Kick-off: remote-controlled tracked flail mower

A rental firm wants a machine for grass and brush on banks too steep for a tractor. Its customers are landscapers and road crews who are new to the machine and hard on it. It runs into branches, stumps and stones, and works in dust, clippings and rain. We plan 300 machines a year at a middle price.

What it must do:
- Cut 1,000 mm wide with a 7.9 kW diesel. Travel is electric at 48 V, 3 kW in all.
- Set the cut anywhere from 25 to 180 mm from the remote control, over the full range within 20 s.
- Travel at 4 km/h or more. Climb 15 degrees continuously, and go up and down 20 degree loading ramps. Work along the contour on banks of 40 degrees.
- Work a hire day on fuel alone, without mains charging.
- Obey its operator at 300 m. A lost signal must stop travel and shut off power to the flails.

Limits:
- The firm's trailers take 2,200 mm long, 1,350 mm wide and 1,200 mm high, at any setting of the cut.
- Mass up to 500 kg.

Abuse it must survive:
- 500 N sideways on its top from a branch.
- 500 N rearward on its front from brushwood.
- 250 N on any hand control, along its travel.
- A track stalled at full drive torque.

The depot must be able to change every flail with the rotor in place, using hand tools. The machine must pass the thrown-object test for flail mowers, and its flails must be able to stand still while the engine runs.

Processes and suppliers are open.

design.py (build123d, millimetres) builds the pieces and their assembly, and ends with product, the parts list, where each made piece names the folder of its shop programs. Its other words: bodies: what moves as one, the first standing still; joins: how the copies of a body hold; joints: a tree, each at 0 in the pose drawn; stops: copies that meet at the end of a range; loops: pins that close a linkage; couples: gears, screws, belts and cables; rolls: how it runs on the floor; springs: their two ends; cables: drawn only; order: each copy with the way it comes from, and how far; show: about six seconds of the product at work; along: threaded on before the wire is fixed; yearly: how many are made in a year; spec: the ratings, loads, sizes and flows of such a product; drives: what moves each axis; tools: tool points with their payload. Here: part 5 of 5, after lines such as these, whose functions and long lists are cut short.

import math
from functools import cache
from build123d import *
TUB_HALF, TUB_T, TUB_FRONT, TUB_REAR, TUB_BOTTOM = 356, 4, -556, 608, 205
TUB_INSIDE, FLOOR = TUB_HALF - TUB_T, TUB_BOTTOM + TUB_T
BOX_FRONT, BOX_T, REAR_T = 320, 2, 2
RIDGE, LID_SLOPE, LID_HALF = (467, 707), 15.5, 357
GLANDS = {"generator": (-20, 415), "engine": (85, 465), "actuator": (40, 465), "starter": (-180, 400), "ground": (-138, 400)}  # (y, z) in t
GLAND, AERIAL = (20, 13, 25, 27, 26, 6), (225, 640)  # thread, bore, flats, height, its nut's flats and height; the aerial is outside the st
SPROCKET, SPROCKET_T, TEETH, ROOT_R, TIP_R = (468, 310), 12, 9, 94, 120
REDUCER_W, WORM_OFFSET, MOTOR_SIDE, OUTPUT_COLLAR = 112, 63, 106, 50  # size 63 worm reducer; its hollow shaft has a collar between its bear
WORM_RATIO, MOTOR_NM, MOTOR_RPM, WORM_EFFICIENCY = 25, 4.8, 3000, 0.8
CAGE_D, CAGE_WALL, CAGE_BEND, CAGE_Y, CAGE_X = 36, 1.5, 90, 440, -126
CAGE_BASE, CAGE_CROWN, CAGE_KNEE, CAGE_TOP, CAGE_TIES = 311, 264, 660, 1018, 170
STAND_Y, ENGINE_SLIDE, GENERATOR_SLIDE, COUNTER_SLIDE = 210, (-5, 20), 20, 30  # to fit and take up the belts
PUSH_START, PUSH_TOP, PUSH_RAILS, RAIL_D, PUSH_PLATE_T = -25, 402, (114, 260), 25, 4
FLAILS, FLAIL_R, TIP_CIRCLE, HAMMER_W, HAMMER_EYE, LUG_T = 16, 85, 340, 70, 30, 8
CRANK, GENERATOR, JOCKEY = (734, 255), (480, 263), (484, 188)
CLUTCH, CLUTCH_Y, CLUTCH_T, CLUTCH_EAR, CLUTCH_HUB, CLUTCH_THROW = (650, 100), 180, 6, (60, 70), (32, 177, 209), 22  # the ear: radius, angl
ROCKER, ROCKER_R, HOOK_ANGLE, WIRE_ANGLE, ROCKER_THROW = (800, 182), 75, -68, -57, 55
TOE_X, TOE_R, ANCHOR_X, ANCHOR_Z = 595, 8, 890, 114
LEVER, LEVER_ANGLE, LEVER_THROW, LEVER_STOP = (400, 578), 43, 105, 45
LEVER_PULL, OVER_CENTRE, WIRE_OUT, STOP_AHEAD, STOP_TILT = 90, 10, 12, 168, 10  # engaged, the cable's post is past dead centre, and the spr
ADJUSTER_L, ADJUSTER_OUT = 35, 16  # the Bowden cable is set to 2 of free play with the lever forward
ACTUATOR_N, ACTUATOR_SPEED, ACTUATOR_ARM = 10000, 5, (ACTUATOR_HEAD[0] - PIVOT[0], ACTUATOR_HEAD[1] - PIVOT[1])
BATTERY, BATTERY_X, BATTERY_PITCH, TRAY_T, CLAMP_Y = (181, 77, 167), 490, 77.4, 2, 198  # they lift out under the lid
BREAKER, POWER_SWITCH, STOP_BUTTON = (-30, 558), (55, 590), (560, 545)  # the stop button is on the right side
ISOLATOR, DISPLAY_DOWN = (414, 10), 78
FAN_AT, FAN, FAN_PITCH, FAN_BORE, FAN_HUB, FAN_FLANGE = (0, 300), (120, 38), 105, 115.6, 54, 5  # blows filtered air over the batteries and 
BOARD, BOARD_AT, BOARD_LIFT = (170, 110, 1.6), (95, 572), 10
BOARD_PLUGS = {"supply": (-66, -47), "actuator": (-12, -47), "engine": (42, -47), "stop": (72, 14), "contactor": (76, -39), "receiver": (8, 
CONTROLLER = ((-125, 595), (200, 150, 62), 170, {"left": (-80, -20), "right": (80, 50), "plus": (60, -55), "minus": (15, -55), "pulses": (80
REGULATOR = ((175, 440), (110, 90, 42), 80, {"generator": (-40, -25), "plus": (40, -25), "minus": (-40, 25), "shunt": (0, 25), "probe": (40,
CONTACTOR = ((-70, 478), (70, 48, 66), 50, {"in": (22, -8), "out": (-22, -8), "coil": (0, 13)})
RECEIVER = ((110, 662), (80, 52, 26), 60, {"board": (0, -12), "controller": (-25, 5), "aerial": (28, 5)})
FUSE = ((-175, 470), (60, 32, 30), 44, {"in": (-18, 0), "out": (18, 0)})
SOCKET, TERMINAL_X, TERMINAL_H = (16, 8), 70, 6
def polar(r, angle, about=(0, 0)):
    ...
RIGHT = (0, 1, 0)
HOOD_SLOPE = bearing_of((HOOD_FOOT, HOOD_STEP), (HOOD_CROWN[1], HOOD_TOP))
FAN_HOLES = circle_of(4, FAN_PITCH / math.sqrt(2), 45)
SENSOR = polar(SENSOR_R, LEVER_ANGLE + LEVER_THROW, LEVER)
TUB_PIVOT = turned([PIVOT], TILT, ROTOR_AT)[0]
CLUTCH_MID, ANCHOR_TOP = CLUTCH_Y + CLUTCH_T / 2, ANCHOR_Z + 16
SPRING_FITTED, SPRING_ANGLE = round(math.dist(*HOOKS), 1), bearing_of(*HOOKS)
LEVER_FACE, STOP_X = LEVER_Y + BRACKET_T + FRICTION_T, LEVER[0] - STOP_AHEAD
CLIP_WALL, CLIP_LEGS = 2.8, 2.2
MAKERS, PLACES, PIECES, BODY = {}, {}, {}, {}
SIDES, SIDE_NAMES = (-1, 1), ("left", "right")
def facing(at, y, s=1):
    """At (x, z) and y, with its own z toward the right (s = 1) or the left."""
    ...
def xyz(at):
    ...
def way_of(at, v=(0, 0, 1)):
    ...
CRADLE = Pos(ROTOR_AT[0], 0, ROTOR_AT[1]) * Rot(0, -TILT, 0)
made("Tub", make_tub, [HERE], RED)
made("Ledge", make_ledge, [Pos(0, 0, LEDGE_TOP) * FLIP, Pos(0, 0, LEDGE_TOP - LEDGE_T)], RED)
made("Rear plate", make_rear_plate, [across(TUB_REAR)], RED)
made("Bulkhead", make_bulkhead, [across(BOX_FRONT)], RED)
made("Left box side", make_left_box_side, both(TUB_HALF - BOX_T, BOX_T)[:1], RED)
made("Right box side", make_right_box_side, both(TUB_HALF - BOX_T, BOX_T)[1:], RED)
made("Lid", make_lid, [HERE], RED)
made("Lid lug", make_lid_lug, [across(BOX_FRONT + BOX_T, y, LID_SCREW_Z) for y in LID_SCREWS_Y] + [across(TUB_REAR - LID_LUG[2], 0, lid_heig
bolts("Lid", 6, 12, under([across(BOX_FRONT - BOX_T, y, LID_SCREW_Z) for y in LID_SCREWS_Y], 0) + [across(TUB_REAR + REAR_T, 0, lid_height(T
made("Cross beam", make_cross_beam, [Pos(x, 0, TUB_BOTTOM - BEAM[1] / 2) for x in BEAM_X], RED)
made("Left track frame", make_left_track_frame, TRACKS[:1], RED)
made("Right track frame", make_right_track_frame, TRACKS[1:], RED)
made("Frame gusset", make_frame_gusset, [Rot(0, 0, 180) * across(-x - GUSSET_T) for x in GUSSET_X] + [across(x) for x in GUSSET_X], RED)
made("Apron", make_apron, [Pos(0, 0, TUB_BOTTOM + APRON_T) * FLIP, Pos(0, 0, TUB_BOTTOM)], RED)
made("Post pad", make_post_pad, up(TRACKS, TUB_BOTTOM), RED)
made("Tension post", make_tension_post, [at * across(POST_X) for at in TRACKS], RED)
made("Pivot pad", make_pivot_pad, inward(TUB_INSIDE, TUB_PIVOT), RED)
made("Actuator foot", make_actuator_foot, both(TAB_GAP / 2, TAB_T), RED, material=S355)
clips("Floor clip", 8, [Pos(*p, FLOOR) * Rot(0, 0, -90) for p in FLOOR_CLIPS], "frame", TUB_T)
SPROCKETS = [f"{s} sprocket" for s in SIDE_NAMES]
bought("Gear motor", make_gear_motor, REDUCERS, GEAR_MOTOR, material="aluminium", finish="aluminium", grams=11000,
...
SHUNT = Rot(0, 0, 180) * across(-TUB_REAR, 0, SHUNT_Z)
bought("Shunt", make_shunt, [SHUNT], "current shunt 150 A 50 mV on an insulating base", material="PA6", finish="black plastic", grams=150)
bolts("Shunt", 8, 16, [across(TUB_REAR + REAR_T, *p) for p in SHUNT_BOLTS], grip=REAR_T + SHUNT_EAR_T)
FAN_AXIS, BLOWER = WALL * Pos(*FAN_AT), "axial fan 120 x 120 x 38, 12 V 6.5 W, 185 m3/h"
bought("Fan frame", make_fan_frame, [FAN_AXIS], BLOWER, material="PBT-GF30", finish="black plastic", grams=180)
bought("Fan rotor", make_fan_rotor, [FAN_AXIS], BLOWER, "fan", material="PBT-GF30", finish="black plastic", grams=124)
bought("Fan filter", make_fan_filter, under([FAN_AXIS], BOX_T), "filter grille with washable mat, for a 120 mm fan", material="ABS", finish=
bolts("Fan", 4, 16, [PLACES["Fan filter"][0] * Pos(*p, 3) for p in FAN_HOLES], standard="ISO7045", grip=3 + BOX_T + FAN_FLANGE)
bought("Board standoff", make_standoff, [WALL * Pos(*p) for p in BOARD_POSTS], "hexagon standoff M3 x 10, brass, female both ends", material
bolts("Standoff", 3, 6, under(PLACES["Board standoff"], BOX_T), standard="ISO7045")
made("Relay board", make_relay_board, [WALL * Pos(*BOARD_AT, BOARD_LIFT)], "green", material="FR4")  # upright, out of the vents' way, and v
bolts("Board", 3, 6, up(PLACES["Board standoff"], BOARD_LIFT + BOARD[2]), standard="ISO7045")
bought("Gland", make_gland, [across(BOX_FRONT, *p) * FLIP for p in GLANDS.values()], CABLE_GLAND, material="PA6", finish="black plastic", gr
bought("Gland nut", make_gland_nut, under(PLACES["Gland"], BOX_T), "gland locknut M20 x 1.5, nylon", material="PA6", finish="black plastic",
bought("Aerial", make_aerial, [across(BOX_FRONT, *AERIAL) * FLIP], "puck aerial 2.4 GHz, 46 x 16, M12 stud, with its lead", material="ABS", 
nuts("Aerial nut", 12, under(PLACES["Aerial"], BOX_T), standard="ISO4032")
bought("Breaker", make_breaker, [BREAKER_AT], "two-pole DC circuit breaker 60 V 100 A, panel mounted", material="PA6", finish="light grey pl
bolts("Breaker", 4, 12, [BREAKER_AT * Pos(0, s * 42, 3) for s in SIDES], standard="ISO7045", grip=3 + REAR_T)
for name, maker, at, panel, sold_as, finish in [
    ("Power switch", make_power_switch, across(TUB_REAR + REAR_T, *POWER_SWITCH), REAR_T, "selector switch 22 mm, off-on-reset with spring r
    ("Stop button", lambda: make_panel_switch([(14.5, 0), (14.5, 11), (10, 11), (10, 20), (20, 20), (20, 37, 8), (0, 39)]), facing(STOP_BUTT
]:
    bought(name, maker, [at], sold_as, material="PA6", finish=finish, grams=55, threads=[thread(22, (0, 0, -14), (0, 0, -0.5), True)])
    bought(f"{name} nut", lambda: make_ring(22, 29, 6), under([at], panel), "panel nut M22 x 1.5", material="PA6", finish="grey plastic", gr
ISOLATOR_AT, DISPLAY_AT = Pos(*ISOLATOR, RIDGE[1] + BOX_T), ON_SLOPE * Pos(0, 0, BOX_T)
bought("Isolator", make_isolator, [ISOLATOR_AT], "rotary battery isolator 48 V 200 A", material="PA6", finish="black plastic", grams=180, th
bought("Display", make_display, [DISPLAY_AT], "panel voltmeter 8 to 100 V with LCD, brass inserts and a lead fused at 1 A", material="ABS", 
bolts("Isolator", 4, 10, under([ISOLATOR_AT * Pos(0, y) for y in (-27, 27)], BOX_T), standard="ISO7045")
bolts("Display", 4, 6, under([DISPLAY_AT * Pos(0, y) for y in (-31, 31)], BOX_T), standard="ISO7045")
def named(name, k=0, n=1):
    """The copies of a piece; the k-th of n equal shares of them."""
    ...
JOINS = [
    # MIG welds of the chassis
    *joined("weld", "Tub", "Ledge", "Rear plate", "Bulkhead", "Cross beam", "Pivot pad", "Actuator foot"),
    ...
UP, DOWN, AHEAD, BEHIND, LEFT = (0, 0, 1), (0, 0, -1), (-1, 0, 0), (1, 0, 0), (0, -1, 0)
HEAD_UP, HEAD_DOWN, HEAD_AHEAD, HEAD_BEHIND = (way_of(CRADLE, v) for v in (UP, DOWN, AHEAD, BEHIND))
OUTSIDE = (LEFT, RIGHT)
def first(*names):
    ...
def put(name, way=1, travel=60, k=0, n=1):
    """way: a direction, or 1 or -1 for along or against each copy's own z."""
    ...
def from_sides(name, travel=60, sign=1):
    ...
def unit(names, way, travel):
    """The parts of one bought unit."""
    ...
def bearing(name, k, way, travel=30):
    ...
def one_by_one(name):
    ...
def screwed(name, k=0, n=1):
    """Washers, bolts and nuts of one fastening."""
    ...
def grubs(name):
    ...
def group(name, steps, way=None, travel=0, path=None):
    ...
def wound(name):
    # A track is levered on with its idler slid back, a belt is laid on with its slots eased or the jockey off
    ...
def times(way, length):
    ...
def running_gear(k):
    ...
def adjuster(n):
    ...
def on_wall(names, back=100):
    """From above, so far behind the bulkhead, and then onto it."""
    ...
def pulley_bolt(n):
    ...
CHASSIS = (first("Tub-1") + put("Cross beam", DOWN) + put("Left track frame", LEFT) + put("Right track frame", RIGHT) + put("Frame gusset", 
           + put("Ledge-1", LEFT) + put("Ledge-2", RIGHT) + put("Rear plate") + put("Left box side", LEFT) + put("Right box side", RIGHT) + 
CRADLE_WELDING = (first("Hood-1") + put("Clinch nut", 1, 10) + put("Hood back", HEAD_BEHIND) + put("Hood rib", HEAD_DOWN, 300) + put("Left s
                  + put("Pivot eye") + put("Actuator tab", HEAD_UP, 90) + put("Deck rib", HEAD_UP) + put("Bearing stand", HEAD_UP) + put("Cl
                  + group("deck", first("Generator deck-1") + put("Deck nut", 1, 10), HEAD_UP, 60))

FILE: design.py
ROTOR_STEPS = (first("Rotor tube-1") + [step for k, at in enumerate(STATIONS) for step in put("Flail lug", way_of(at, (1, 0, 0)), 30, k, FLAILS)]
               + [step for k, stub in enumerate(("Short stub", "Long stub")) for step in group(stub.lower(), first(f"{stub}-1") + put(f"Inner disc-{k + 1}", -1, 20) + put(f"End disc-{k + 1}", 1, 110), OUTSIDE[k], 100)]
               + [step for k, at in enumerate(STATIONS) for step in group(HAMMERS[k], first(f"Hammer-{k + 1}") + put(f"Hammer sleeve-{k + 1}", 1, 35), way_of(at, (1, 0, 0)), 45) + screwed("Hammer", k, FLAILS)])
HEAD = (put("Rotor bearing bolt", 1, 47) + put("Skid bolt", 1, 32) + group("rotor", ROTOR_STEPS, HEAD_DOWN, 360) + from_sides("Slot plate", 80)
        + bearing("Rotor bearing", 0, LEFT) + bearing("Rotor bearing", 1, RIGHT, 80) + put("Rotor bearing nut", 1, 25) + grubs("Rotor bearing")
        + [step for k in (0, 1) for step in group(f"{SIDE_NAMES[k]} skid", first(f"Skid runner-{k + 1}") + put("Skid web", HEAD_UP, 40, k, 2) + put("Skid tab", HEAD_UP, 40, k, 2), OUTSIDE[k], 40)] + put("Skid nut", 1, 25)
        + put("Front flap", HEAD_DOWN, 160) + put("Rear flap", HEAD_DOWN, 100) + put("Flap strip", -1, 15) + put("Flap backing", HEAD_DOWN, 160) + screwed("Flap")
        + group("hatch", first("Hatch frame-1") + put("Hatch top") + from_sides("Hatch end", 20), HEAD_UP, 40) + screwed("Hatch"))
JOCKEY_STEPS = (group("clutch arm", first("Clutch arm-1") + put("Clutch hub-1", 1, 40)) + put("Jockey pin", -1, 30) + put("Jockey washer-1", 1, 15) + screwed("Jockey end", 0, 2)
                + group("jockey", first("Jockey-1") + bearing("Jockey bearing", 0, RIGHT) + put("Jockey spacer", LEFT, 40) + bearing("Jockey bearing", 1, LEFT), LEFT, 60)
                + put("Jockey washer-2", 1, 20) + screwed("Jockey end", 1, 2) + put("Clutch sleeve-1", -1, 40))
ROCKER_STEPS = group("clutch rocker", first("Clutch rocker-1") + put("Clutch hub-2", 1, 40)) + put("Clutch sleeve-2", -1, 40)
SHAFT_STEPS = group("shaft guard", first("Tube flange-1") + put("Shaft tube", LEFT, 20)) + bearing("Countershaft bearing", 0, LEFT, 20)
DRIVE = (adjuster(2) + group("clutch", JOCKEY_STEPS, HEAD_UP, 150) + group("rocker", ROCKER_STEPS, HEAD_UP, 150) + one_by_one("Clutch") + put("Clutch spring", LEFT) + put("Bed clip", 1, 20) + screwed("Bed clip")
         + put("Jack bolt-1", 1, 400) + [{"put": ["Jack bolt-2"], "path": [times(HEAD_DOWN, 50), times(RIGHT, 150)]}]
         + group("inner bearing", SHAFT_STEPS, HEAD_UP, 200) + bearing("Countershaft bearing", 1, RIGHT) + one_by_one("Countershaft bearing") + put("Countershaft", RIGHT, 480) + grubs("Countershaft bearing")
         + put("Guard post") + one_by_one("Guard post")
         + group("engine", first(*[f"{name}-1" for name, entry in PIECES.items() if entry.get("bought") == DIESEL]) + put("Crank key", 1, 10) + put("Engine pulley") + pulley_bolt(1),
                 path=[times(HEAD_BEHIND, 12), times(HEAD_UP, 400)]) + put("Engine washer", 1, 10) + put("Engine bolt", 1, 42)
         + [{"put": [nut], "path": [times(HEAD_UP, 140), times(HEAD_AHEAD, 60), times(LEFT, 500)]} for nut in named("Engine nut", 0, 2)] + put("Engine nut", 1, 19, 1, 2)
         + group("generator", first("Generator-1", "Generator shaft-1") + put("Generator key", 1, 10) + put("Generator pulley") + pulley_bolt(2), path=[times(HEAD_UP, 30), times(LEFT, 500)]) + screwed("Generator")
         + put("Pulley key", 1, 10) + put("Large pulley", LEFT) + put("Side pulley") + pulley_bolt(3) + pulley_bolt(4) + pulley_bolt(5)
         + wound("Generator belt") + wound("Main belt") + wound("Side belt")
         + [{"put": ["Belt keeper-1"], "path": [times(LEFT, 39.5), times(HEAD_DOWN, 30), times(HEAD_BEHIND, 120), times(HEAD_UP, 200)]}] + screwed("Keeper", 0, 2)
         + group("main guard", first("Guard back-1") + put("Guard band", LEFT) + put("Guard boss") + put("Belt keeper-2", 1, 20) + screwed("Keeper", 1, 2), way_of(CRADLE, (polar(1, HOOD_SLOPE)[0], 0, polar(1, HOOD_SLOPE)[1])), 400) + screwed("Guard")
         + group("side guard", first("Side guard face-1") + put("Side guard band-1", LEFT) + put("Side guard band-2", LEFT), RIGHT, 120) + screwed("Side guard")
         + group("generator cover", first("Cover base-1") + put("Cover shell", HEAD_UP) + put("Cover end", LEFT), path=[times(HEAD_UP, 12), times(HEAD_AHEAD, 2), times(LEFT, 450)]) + screwed("Cover"))
WALL_UNITS = (put("Gland", 1, 15) + on_wall(named("Gland nut")) + put("Aerial", 1, 20) + put("Aerial nut", 1, 20) + on_wall(["Fan frame-1", "Fan rotor-1"], 30) + on_wall(named("Fan filter"), -60) + on_wall(named("Fan bolt"), -60)
              + [{"put": [nut], "path": [times(BEHIND, 9), times(OUTSIDE[y > 0], 20), times(BEHIND, 60), times(UP, 500)]} for nut, (y, _) in zip(named("Fan nut"), FAN_HOLES)]
              + [step for name in ("Contactor", "Fuse holder", "Charge regulator", "Motor controller", "Receiver") for step in on_wall(named(name))] + screwed("Unit")
              + on_wall(named("Board standoff")) + screwed("Standoff") + on_wall(named("Relay board")) + on_wall(named("Board bolt")))

# The outer batteries lift straight out; the others slide into their places first
BATTERIES = [{"put": [f"Battery-{n}"], "path": [times(RIGHT, steps * BATTERY_PITCH), times(UP, 520)]} for n, steps in ((3, 2), (2, -1), (4, 1))] + put("Battery-1", UP, 520) + put("Battery-5", UP, 520)
LEVER_STEPS = (group("lever bracket", first("Lever bracket-1") + put("Cable stop", RIGHT)) + adjuster(1) + put("Friction washer", 1, 35)
               + group("lever", first("Lever plate-1") + put("Lever rod") + screwed("Lever stop") + put("Post sleeve") + screwed("Cable post") + put("Grip", 1, 80), RIGHT, 35)
               + put("Pressure washer", 1, 25) + put("Lever bolt", 1, 37) + put("Disc spring", 1, 25) + put("Lever nut", 1, 25))
ORDER = [
    *group("chassis", CHASSIS), *running_gear(0), *running_gear(1),
    *put("Battery tray", UP, 520), *WALL_UNITS, *put("Shunt"), *screwed("Shunt"),
    *unit(["Actuator-1", "Actuator rod-1"], UP, 300), *put("Actuator pin-1", 1, 120), *[{"put": [f"Actuator {part}-1"], "path": [times(LEFT, 130), times(UP, 400)]} for part in ("washer", "nut")],
    *put("Floor clip", 1, 20), *screwed("Floor clip"),
    *group("cradle", group("cradle weldment", CRADLE_WELDING) + put("Pivot bush", 1, 22) + put("Pivot sleeve", 1, 50) + HEAD + DRIVE, path=[times(way_of(ACTUATOR), 55), times(UP, 600)]),
    *put("Pivot shim", UP, 200), *screwed("Pivot"),
    *put("Actuator pin-2", 1, 68), *put("Actuator washer-2", 1, 18), *put("Actuator nut-2", 1, 18), *wound("Track"),
    *put("Breaker"), *put("Breaker bolt", 1, 14), {"put": named("Breaker nut"), "path": [times(AHEAD, 70), times(UP, 300)]}, *put("Power switch"), *put("Power switch nut", 1, 50), *put("Stop button"), *put("Stop button nut", 1, 50),
    *group("sensor", first("Lever sensor-1") + put("Sensor nut-1", 1, 40), RIGHT, 40), *put("Sensor nut-2", 1, 35),
    *BATTERIES, *put("Battery clamp", UP, 350), *screwed("Battery"),
    *group("lid", group("lid weldment", first("Lid-1") + put("Lid lug-3", DOWN)) + put("Isolator") + screwed("Isolator") + put("Display") + screwed("Display"), UP, 80), *screwed("Lid"),
    *group("lever set", LEVER_STEPS, RIGHT, 120), *screwed("Bracket"),
    *group("cage", first("Cage hoop-1") + put("Cage tie", RIGHT) + put("Cage hoop-2", RIGHT) + put("Cage foot", DOWN, 20), path=[times(AHEAD, 25), times(UP, 600)]), *one_by_one("Cage"),
    *group("push bar", first("Push hoop-1") + put("Push rail", way_of(PUSH_LEG, DOWN), 320) + from_sides("Push plate", 20, -1), way_of(PUSH_LEG), 250), *one_by_one("Push bar"),
]


# ---- Joints
def hinge(name, on, at, **more):
    return {"name": name, "type": "hinge", "on": on, "moves": name, "at": xyz(at), "axis": RIGHT, **more}


def belted(follows, drive, driven, driver, belt):
    return {"follows": follows, "drive": drive, "between": [driven, driver], "belt": belt}


JOINTS = [
    *[hinge(name, "frame", at) for name, at in zip(SPROCKETS + IDLERS + ROLLERS, PLACES["Sprocket"] + IDLER_AXES + ROLLER_AXES)],
    {**hinge("lift", "frame", facing(TUB_PIVOT, 0), range=LIFT_RANGE, holds_by=["Actuator-1", "Actuator rod-1"]), "moves": "cradle"},
    hinge("actuator", "frame", ACTUATOR, range=SWING_RANGE),
    {"name": "actuator rod", "type": "slide", "on": "actuator", "moves": "actuator rod", "at": xyz(ACTUATOR), "axis": way_of(ACTUATOR), "range": ROD_RANGE},
    hinge("crank", "cradle", CRANK_AXIS), hinge("generator", "cradle", GENERATOR_AXIS), hinge("countershaft", "cradle", COUNTER_AXIS * Pos(0, 0, STAND_Y)), hinge("rotor", "cradle", ROTOR),
    *[hinge(name, "rotor", at, slack=True) for name, at in zip(HAMMERS, FLAIL_PINS)],
    hinge("lever", "frame", facing(LEVER, LEVER_FACE), range=[-LEVER_THROW, 0], holds_by=["Friction washer-1", "Lever plate-1"]),
    hinge("clutch rocker", "cradle", CLUTCH_AXES[1] * Pos(0, 0, CLUTCH_MID), range=[0, ROCKER_THROW]),
    hinge("clutch arm", "cradle", CLUTCH_AXES[0] * Pos(0, 0, CLUTCH_MID), range=[-CLUTCH_THROW, 0]),
    hinge("jockey", "clutch arm", JOCKEY_AXIS),
    {**hinge("fan", "frame", FAN_AXIS), "axis": BEHIND},
]
COUPLES = [
    *[belted(name, SPROCKETS[k], f"Idler wheel-{k + 1}", f"Sprocket-{k + 1}", f"Track-{k + 1}") for k, name in enumerate(IDLERS)],
    *[belted(name, SPROCKETS[k // 3], f"Roller-{k + 1}", f"Sprocket-{k // 3 + 1}", f"Track-{k // 3 + 1}") for k, name in enumerate(ROLLERS)],
    belted("generator", "crank", "Generator pulley-1", "Engine pulley-1", "Generator belt-1"),
    belted("countershaft", "crank", "Large pulley-1", "Engine pulley-1", "Main belt-1"),
    belted("rotor", "countershaft", "Side pulley-2", "Side pulley-1", "Side belt-1"),
    {**belted("jockey", "crank", "Jockey-1", "Engine pulley-1", "Main belt-1"), "crossed": True},
    {"follows": "clutch rocker", "drive": "lever", "ratio": -ROCKER_THROW / LEVER_THROW, "cable": True},  # the mean of a ratio that falls toward dead centre
    {"follows": "clutch arm", "drive": "lever", "ratio": CLUTCH_THROW / LEVER_THROW, "cable": True},  # the same cable pulls it through rocker and spring; a mean ratio too
]
TRACK_NM, LIFT_NM = round(MOTOR_NM * WORM_RATIO * WORM_EFFICIENCY), round(ACTUATOR_N * min(LIFT_LEVERS) / 1000)
DRIVES = [
    *[{"joint": name, "by": [f"Gear motor-{k + 1}", f"Reducer output-{k + 1}"], "rated": TRACK_NM, "peak": 2.5 * TRACK_NM, "speed": MOTOR_RPM * 6 / WORM_RATIO, "brake": True} for k, name in enumerate(SPROCKETS)],
    {"joint": "lift", "by": ["Actuator-1", "Actuator rod-1"], "rated": LIFT_NM, "peak": LIFT_NM, "speed": round(math.degrees(ACTUATOR_SPEED / max(LIFT_LEVERS)), 2), "brake": True},
    {"joint": "crank", "by": ["Engine block-1", "Crankshaft-1"], "rated": 21, "peak": 25, "speed": 3600 * 6},
]


# ---- Cables
def head_point(x, y, z):
    return ("cradle", xyz(CRADLE * Pos(x, y, z)))


def engine_point(x, y, z):
    return head_point(CRANK[0] + x, y, CRANK[1] + z)


def cable(d, colour, *points, start=None, end=None):
    """Points are (x, y, z) on the frame, or (body, point); at each the cable heads more along the shorter of its two stretches."""
    spots = [p if isinstance(p[0], str) else ("frame", list(p)) for p in points]
    stretches = [Vector(*b) - Vector(*a) for (_, a), (_, b) in zip(spots, spots[1:])]
    ways = [(a / a.dot(a) + b / b.dot(b)).normalized() for a, b in zip(stretches[:1] + stretches, stretches + stretches[-1:])]
    ways[0], ways[-1] = start or ways[0], end or ways[-1]
    return {"d": d, "finish": f"{colour} rubber", "through": [[body, at, [round(c, 4) for c in way]] for (body, at), way in zip(spots, ways)]}


def arch(d, colour, *points):
    """From one socket on the bulkhead to another."""
    return cable(d, colour, *points, start=BEHIND, end=AHEAD)


def socket(unit, name):
    at, size, _, sockets = unit
    return xyz(WALL * Pos(*at) * Pos(*sockets[name], size[2] + SOCKET[1]))


def plug(name):
    return xyz(PLACES["Relay board"][0] * Pos(*BOARD_PLUGS[name], BOARD[2] + 6))


def terminal(k, end):
    """On the k-th battery from the left, at its front (-1) or rear (1) end."""
    return (BATTERY_X + end * TERMINAL_X, (k - 2) * BATTERY_PITCH, BATTERY_Z + BATTERY[2] + TERMINAL_H + 3)


def screw_terminal(name, aside=0):
    """Out of the terminal's mouth, and down past the board's edge."""
    x, y, z = plug(name)
    return [(x, y + aside, z - 5), (x + 5, y + aside, z - 20)]


def gland(name):
    """Points in line through it, from the box forward."""
    return [(BOX_FRONT + dx, *GLANDS[name]) for dx in (22, 12, -10, -GLAND[3] - 4, -GLAND[3] - 14)]


def through_clip(name, d, body):
    return [(body, xyz(at * Pos(0, s * 12, d / 2 + CLIP_WALL))) for at in PLACES[name] for s in (1, 0, -1)]


def through_adjuster(k):
    """From its head to its tip."""
    return [(BODY["Cable adjuster"][k], xyz(PLACES["Cable adjuster"][k] * Pos(0, 0, z))) for z in (25, 14, -10, -ADJUSTER_L, -ADJUSTER_L - 5)]


def breaker(dy, dz):
    return (TUB_REAR + REAR_T - 45, BREAKER[0] + dy, BREAKER[1] + dz)


def motor_socket(s):
    return (SPROCKET[0] - WORM_OFFSET + MOTOR_SIDE / 2 + 20, s * (TUB_INSIDE - REDUCER_W / 2), SPROCKET[1] + 255)


ISOLATOR_Z, SHUNT_STUDS = RIDGE[1] + BOX_T - 32, [xyz(SHUNT * Pos(s * 28, 20 + SOCKET[1], 12)) for s in (1, -1)]
SWITCH_BACK, STOP_BACK = (TUB_REAR + REAR_T - 45, *POWER_SWITCH), (STOP_BUTTON[0], TUB_HALF - 45, STOP_BUTTON[1])
SHEATH = [*through_adjuster(0)[1::-1], (172, 392, 566), (150, 320, 545), (170, 235, 490), head_point(ANCHOR_X + 95, CLUTCH_MID + 3, ANCHOR_Z + 6), *through_adjuster(1)[:2]]
# 48 V rail: four batteries in series, 20 Ah. 25 mm2 leads carry 100 A through the isolator, both poles of the breaker and the contactor
#   to the motor controller. The display reads it behind the breaker.
# Generator: 56 V 36 A through the charge regulator, on the batteries' side of isolator and breaker, so that either makes the drives dead.
#   The regulator holds the batteries' own share to 6 A by the shunt in their minus lead, and lowers its voltage as its probe warms.
# Track motors: one channel of the controller each, 40 A and 100 A peak; one screened cable each has the phases, Hall sensors and brake.
#   The controller is set to hold its lasting draw to the generator's 36 A.
# 12 V rail: the left battery, 20 Ah, charged by the engine's coil through the starter's lead. The starter takes 150 A from it directly;
#   a 30 A fuse guards the lead to the relay board. The power switch turns on the board's logic and the fan (0.55 A), behind a 3 A fuse.
# Relay board: five 30 A relays. K5 feeds the other four: K1 and K2 reverse the lift actuator (15 A), K3 pulls the starter's relay (8 A),
#   K4 holds the fuel solenoid open (1 A) and the contactor shut (0.7 A), behind a second 3 A fuse.
#   K3's coil is fed by the lever's sensor: no start with the flails engaged.
# 5 V rail: the board's regulator gives 70 mA to its processor and the receiver, whose pulses go to the board and to the controller.
#   Without a signal the controller stops the tracks and K4 drops, which opens the contactor and stops the engine.
# Stop button: one contact breaks the relays' coils, the other the lead to contactor and fuel solenoid: tracks braked, lift dead, fuel shut off.
#   K5 holds itself in; once it has dropped, only turning the power switch to reset brings it back.
CABLES = [
    *[cable(9, "black", terminal(k, end), terminal(k + 1, end)) for k, end in ((1, -1), (2, 1), (3, -1))],
    # The isolator's and the display's leads lie in loops, so that the lid can be lifted off and stood on its rear edge
    cable(9, "red", terminal(4, 1), (570, 155, 450), (590, 170, 545), (560, 220, 620), (490, 160, 675), (435, 60, 630), (ISOLATOR[0] + 8, ISOLATOR[1] + 8, ISOLATOR_Z), start=UP, end=UP),
    cable(9, "red", (ISOLATOR[0] - 8, ISOLATOR[1] - 8, ISOLATOR_Z), (415, 5, 650), (535, -15, 650), (545, -70, 650), (510, -95, 620), (490, -70, 590), (495, -45, 580), breaker(9, 22), start=DOWN, end=BEHIND),
    cable(9, "red", breaker(9, -15), (500, -12, 520), (450, -38, 478), socket(CONTACTOR, "in"), start=AHEAD, end=AHEAD),
    arch(9, "red", socket(CONTACTOR, "out"), (438, -80, 505), socket(CONTROLLER, "plus")),
    cable(9, "black", terminal(1, 1), (540, -62, 436), (556, -34, 475), SHUNT_STUDS[0], start=UP, end=BEHIND),
    cable(9, "black", SHUNT_STUDS[1], (540, 18, 481), (502, -20, 502), (520, -40, 538), breaker(-9, -15), start=AHEAD, end=BEHIND),
    cable(9, "black", breaker(-9, 22), (480, -78, 560), socket(CONTROLLER, "minus"), start=AHEAD, end=AHEAD),
    cable(14, "orange", socket(CONTROLLER, "left"), (500, -205, 573), (546, -250, 569), (500, -296, 565), motor_socket(-1), start=BEHIND, end=AHEAD),
    cable(14, "orange", socket(CONTROLLER, "right"), (450, -30, 640), (475, 40, 605), (485, 130, 582), (545, 220, 570), (530, 285, 566), motor_socket(1), start=BEHIND, end=AHEAD),
    cable(6, "red", socket(REGULATOR, "plus"), (450, 212, 416), (535, 195, 405), terminal(4, 1), start=BEHIND),
    cable(6, "black", socket(REGULATOR, "minus"), (450, 100, 470), (545, 45, 478), SHUNT_STUDS[1], start=BEHIND, end=BEHIND),
    cable(4, "grey", socket(REGULATOR, "shunt"), (450, 120, 452), (550, 15, 450), xyz(SHUNT * Pos(0, 0, 22)), start=BEHIND, end=BEHIND),
    cable(3, "grey", socket(REGULATOR, "probe"), (420, 195, 445), (445, 110, 405), (448, BATTERY_PITCH, BATTERY_Z + BATTERY[2]), start=BEHIND, end=DOWN),
    cable(4, "grey", xyz(DISPLAY_AT * Pos(0, 0, -20)), (545, 10, 630), (580, 10, 595), (570, 20, 545), (530, 20, 550), (530, -25, 560), breaker(0, -2), start=way_of(DISPLAY_AT, DOWN), end=BEHIND),
    cable(12, "black", socket(REGULATOR, "generator"), (425, 105, 416), (432, 45, 416), (400, -10, 415), *gland("generator"), (232, -55, 432), (210, -170, 455), (170, -265, 412), head_point(945, -285, 82),
          *through_clip("Bed clip", 12, "cradle"), head_point(550, -283, 88), head_point(495, -270, 140), head_point(GENERATOR[0], -262, 215), head_point(GENERATOR[0], -190, GENERATOR[1]), start=BEHIND, end=RIGHT),
    cable(9, "red", terminal(0, 1), (515, -172, 405), (440, -180, 405), *gland("starter"), (228, -172, 428), engine_point(255, -135, 25), engine_point(195, -115, 88), engine_point(184, -60, 92), end=RIGHT),
    cable(9, "black", terminal(0, -1), *gland("ground"), (225, -130, 388), (150, -112, 400), engine_point(205, -102, -45), engine_point(140, -100, 0), start=AHEAD, end=HEAD_AHEAD),
    cable(5, "red", terminal(0, 1), (520, -190, 430), (420, -197, 466), socket(FUSE, "in"), end=AHEAD),
    cable(5, "red", socket(FUSE, "out"), (410, -140, 450), (418, -40, 440), (375, 18, 470), *screw_terminal("supply", -2.5)[::-1], start=BEHIND, end=UP),
    cable(5, "black", terminal(0, -1), (415, -105, 425), (408, -20, 432), (362, 24, 470), *screw_terminal("supply", 2.5)[::-1], end=UP),
    cable(8, "black", *screw_terminal("actuator"), (372, 80, 492), (398, 60, 474), (376, 41, 466), *gland("actuator"), (250, 85, 455), (268, 230, 340), (280, 315, 250), (235, 338, 219), *through_clip("Floor clip", 8, "frame"),
          (-195, 322, 217), (-255, 230, 222), (-305, 120, 265), ("actuator", xyz(ACTUATOR * Pos(0, 33, 48))), start=DOWN, end=LEFT),
    cable(7, "black", *screw_terminal("engine"), (378, 130, 499), (405, 106, 480), (380, 86, 466), *gland("engine"), (238, 80, 482), (215, 35, 540), (225, -30, 610), engine_point(284, -50, 82), start=DOWN, end=HEAD_AHEAD),
    arch(3, "black", socket(RECEIVER, "aerial"), (385, 180, 655), (BOX_FRONT + 18, *AERIAL)),
    cable(6, "yellow", plug("stop"), (395, 190, 572), (500, 220, 538), (552, 268, 542), STOP_BACK, start=BEHIND, end=RIGHT),
    cable(5, "grey", plug("switch"), (450, 52, 622), SWITCH_BACK, start=BEHIND, end=BEHIND),
    cable(4, "grey", plug("sensor"), (368, 195, 606), (342, 255, 615), (SENSOR[0], SENSOR_BACK, SENSOR[1]), start=BEHIND, end=RIGHT),
    cable(3, "black", plug("fan"), (380, 66, 590), (388, 100, 520), (380, 62, 410), xyz(FAN_AXIS * Pos(45, FAN[0] / 2, FAN[1] - 2.5)), start=BEHIND, end=DOWN),
    arch(4, "grey", plug("contactor"), (400, 145, 525), (432, 30, 508), (428, -52, 495), socket(CONTACTOR, "coil")),
    arch(5, "grey", plug("receiver"), (372, 122, 632), socket(RECEIVER, "board")),
    arch(5, "grey", socket(RECEIVER, "controller"), (388, 55, 650), (420, 5, 600), (420, -35, 604), socket(CONTROLLER, "pulses")),
    # The clutch's Bowden cable: its wire, and the sheath between the two adjusters
    cable(2, "grey", ("lever", xyz(CABLE_PIN * Pos(0, 0, WIRE_OUT))), *through_adjuster(0)[:1:-1], *SHEATH, *through_adjuster(1)[2:], ("clutch rocker", xyz(CRADLE * facing(polar(ROCKER_R, WIRE_ANGLE, ROCKER), CLUTCH_MID)))),
    cable(6, "black", *SHEATH),
]

product = {
    "name": "Radio-controlled tracked flail mower",
    "yearly": 300,
    "pieces": PIECES,
    "bodies": {body: [copy for name in PLACES for copy, on in zip(named(name), BODY[name]) if on == body] for body in ["frame", *[joint["moves"] for joint in JOINTS]]},
    "joins": JOINS,
    "joints": JOINTS,
    "stops": [{"joint": "lever", "at": at, "between": ["Lever stop bolt-1", "Lever bracket-1"]} for at in (-LEVER_THROW, 0)] + [{"joint": "clutch arm", "at": -CLUTCH_THROW, "between": ["Clutch arm-1", "Engine bed-1"]}],
    "loops": [{"between": ["actuator rod", "cradle"], "at": xyz(facing(actuator_head(0), 0)), "axis": RIGHT}],
    "couples": COUPLES,
    "springs": [{"copy": "Clutch spring-1", "from": ["clutch arm", xyz(SPRING_END)], "to": ["clutch rocker", xyz(SPRING_END * Pos(0, 0, SPRING_FITTED))]}],
    "drives": DRIVES,
    "rolls": {"along": AHEAD, "wheels": [[name, f"Sprocket-{k + 1}"] for k, name in enumerate(SPROCKETS)], "driven_by": SPROCKETS[0]},
    "tools": [{"on": "Rotor tube-1", "at": xyz(ROTOR), "payload_kg": 0}],  # the head itself is the only load
    "cables": CABLES,
    "order": ORDER,
    "show": [
        {"move": {"lift": LIFT_RANGE[1]}, "seconds": 1.2},
        {"move": {"lift": LIFT_RANGE[0], "crank": 720}, "seconds": 1.5},
        {"move": {"crank": 2880, "left sprocket": -360, "right sprocket": -360}, "seconds": 2.5, "steady": True},
        {"move": {"lift": 0, "lever": -LEVER_THROW}, "seconds": 1},
    ],
    "spec": {
        "grams": 400000,
        "volts": 48, "watts": 3000,
        "loads": [{"on": "Push hoop-1", "newtons": 500, "way": BEHIND, "at": xyz(PUSH_LEG * Pos(0, 0, PUSH_TOP))}, {"joint": "lever", "newtons": 250},  # brushwood, a hand
                  {"on": "Cage hoop-1", "newtons": 500, "way": RIGHT, "at": [CAGE_X, -CAGE_Y, CAGE_TOP]}, {"joint": SPROCKETS[0], "newton_metres": 2.5 * TRACK_NM}],  # a branch, a stalled track
    },
}
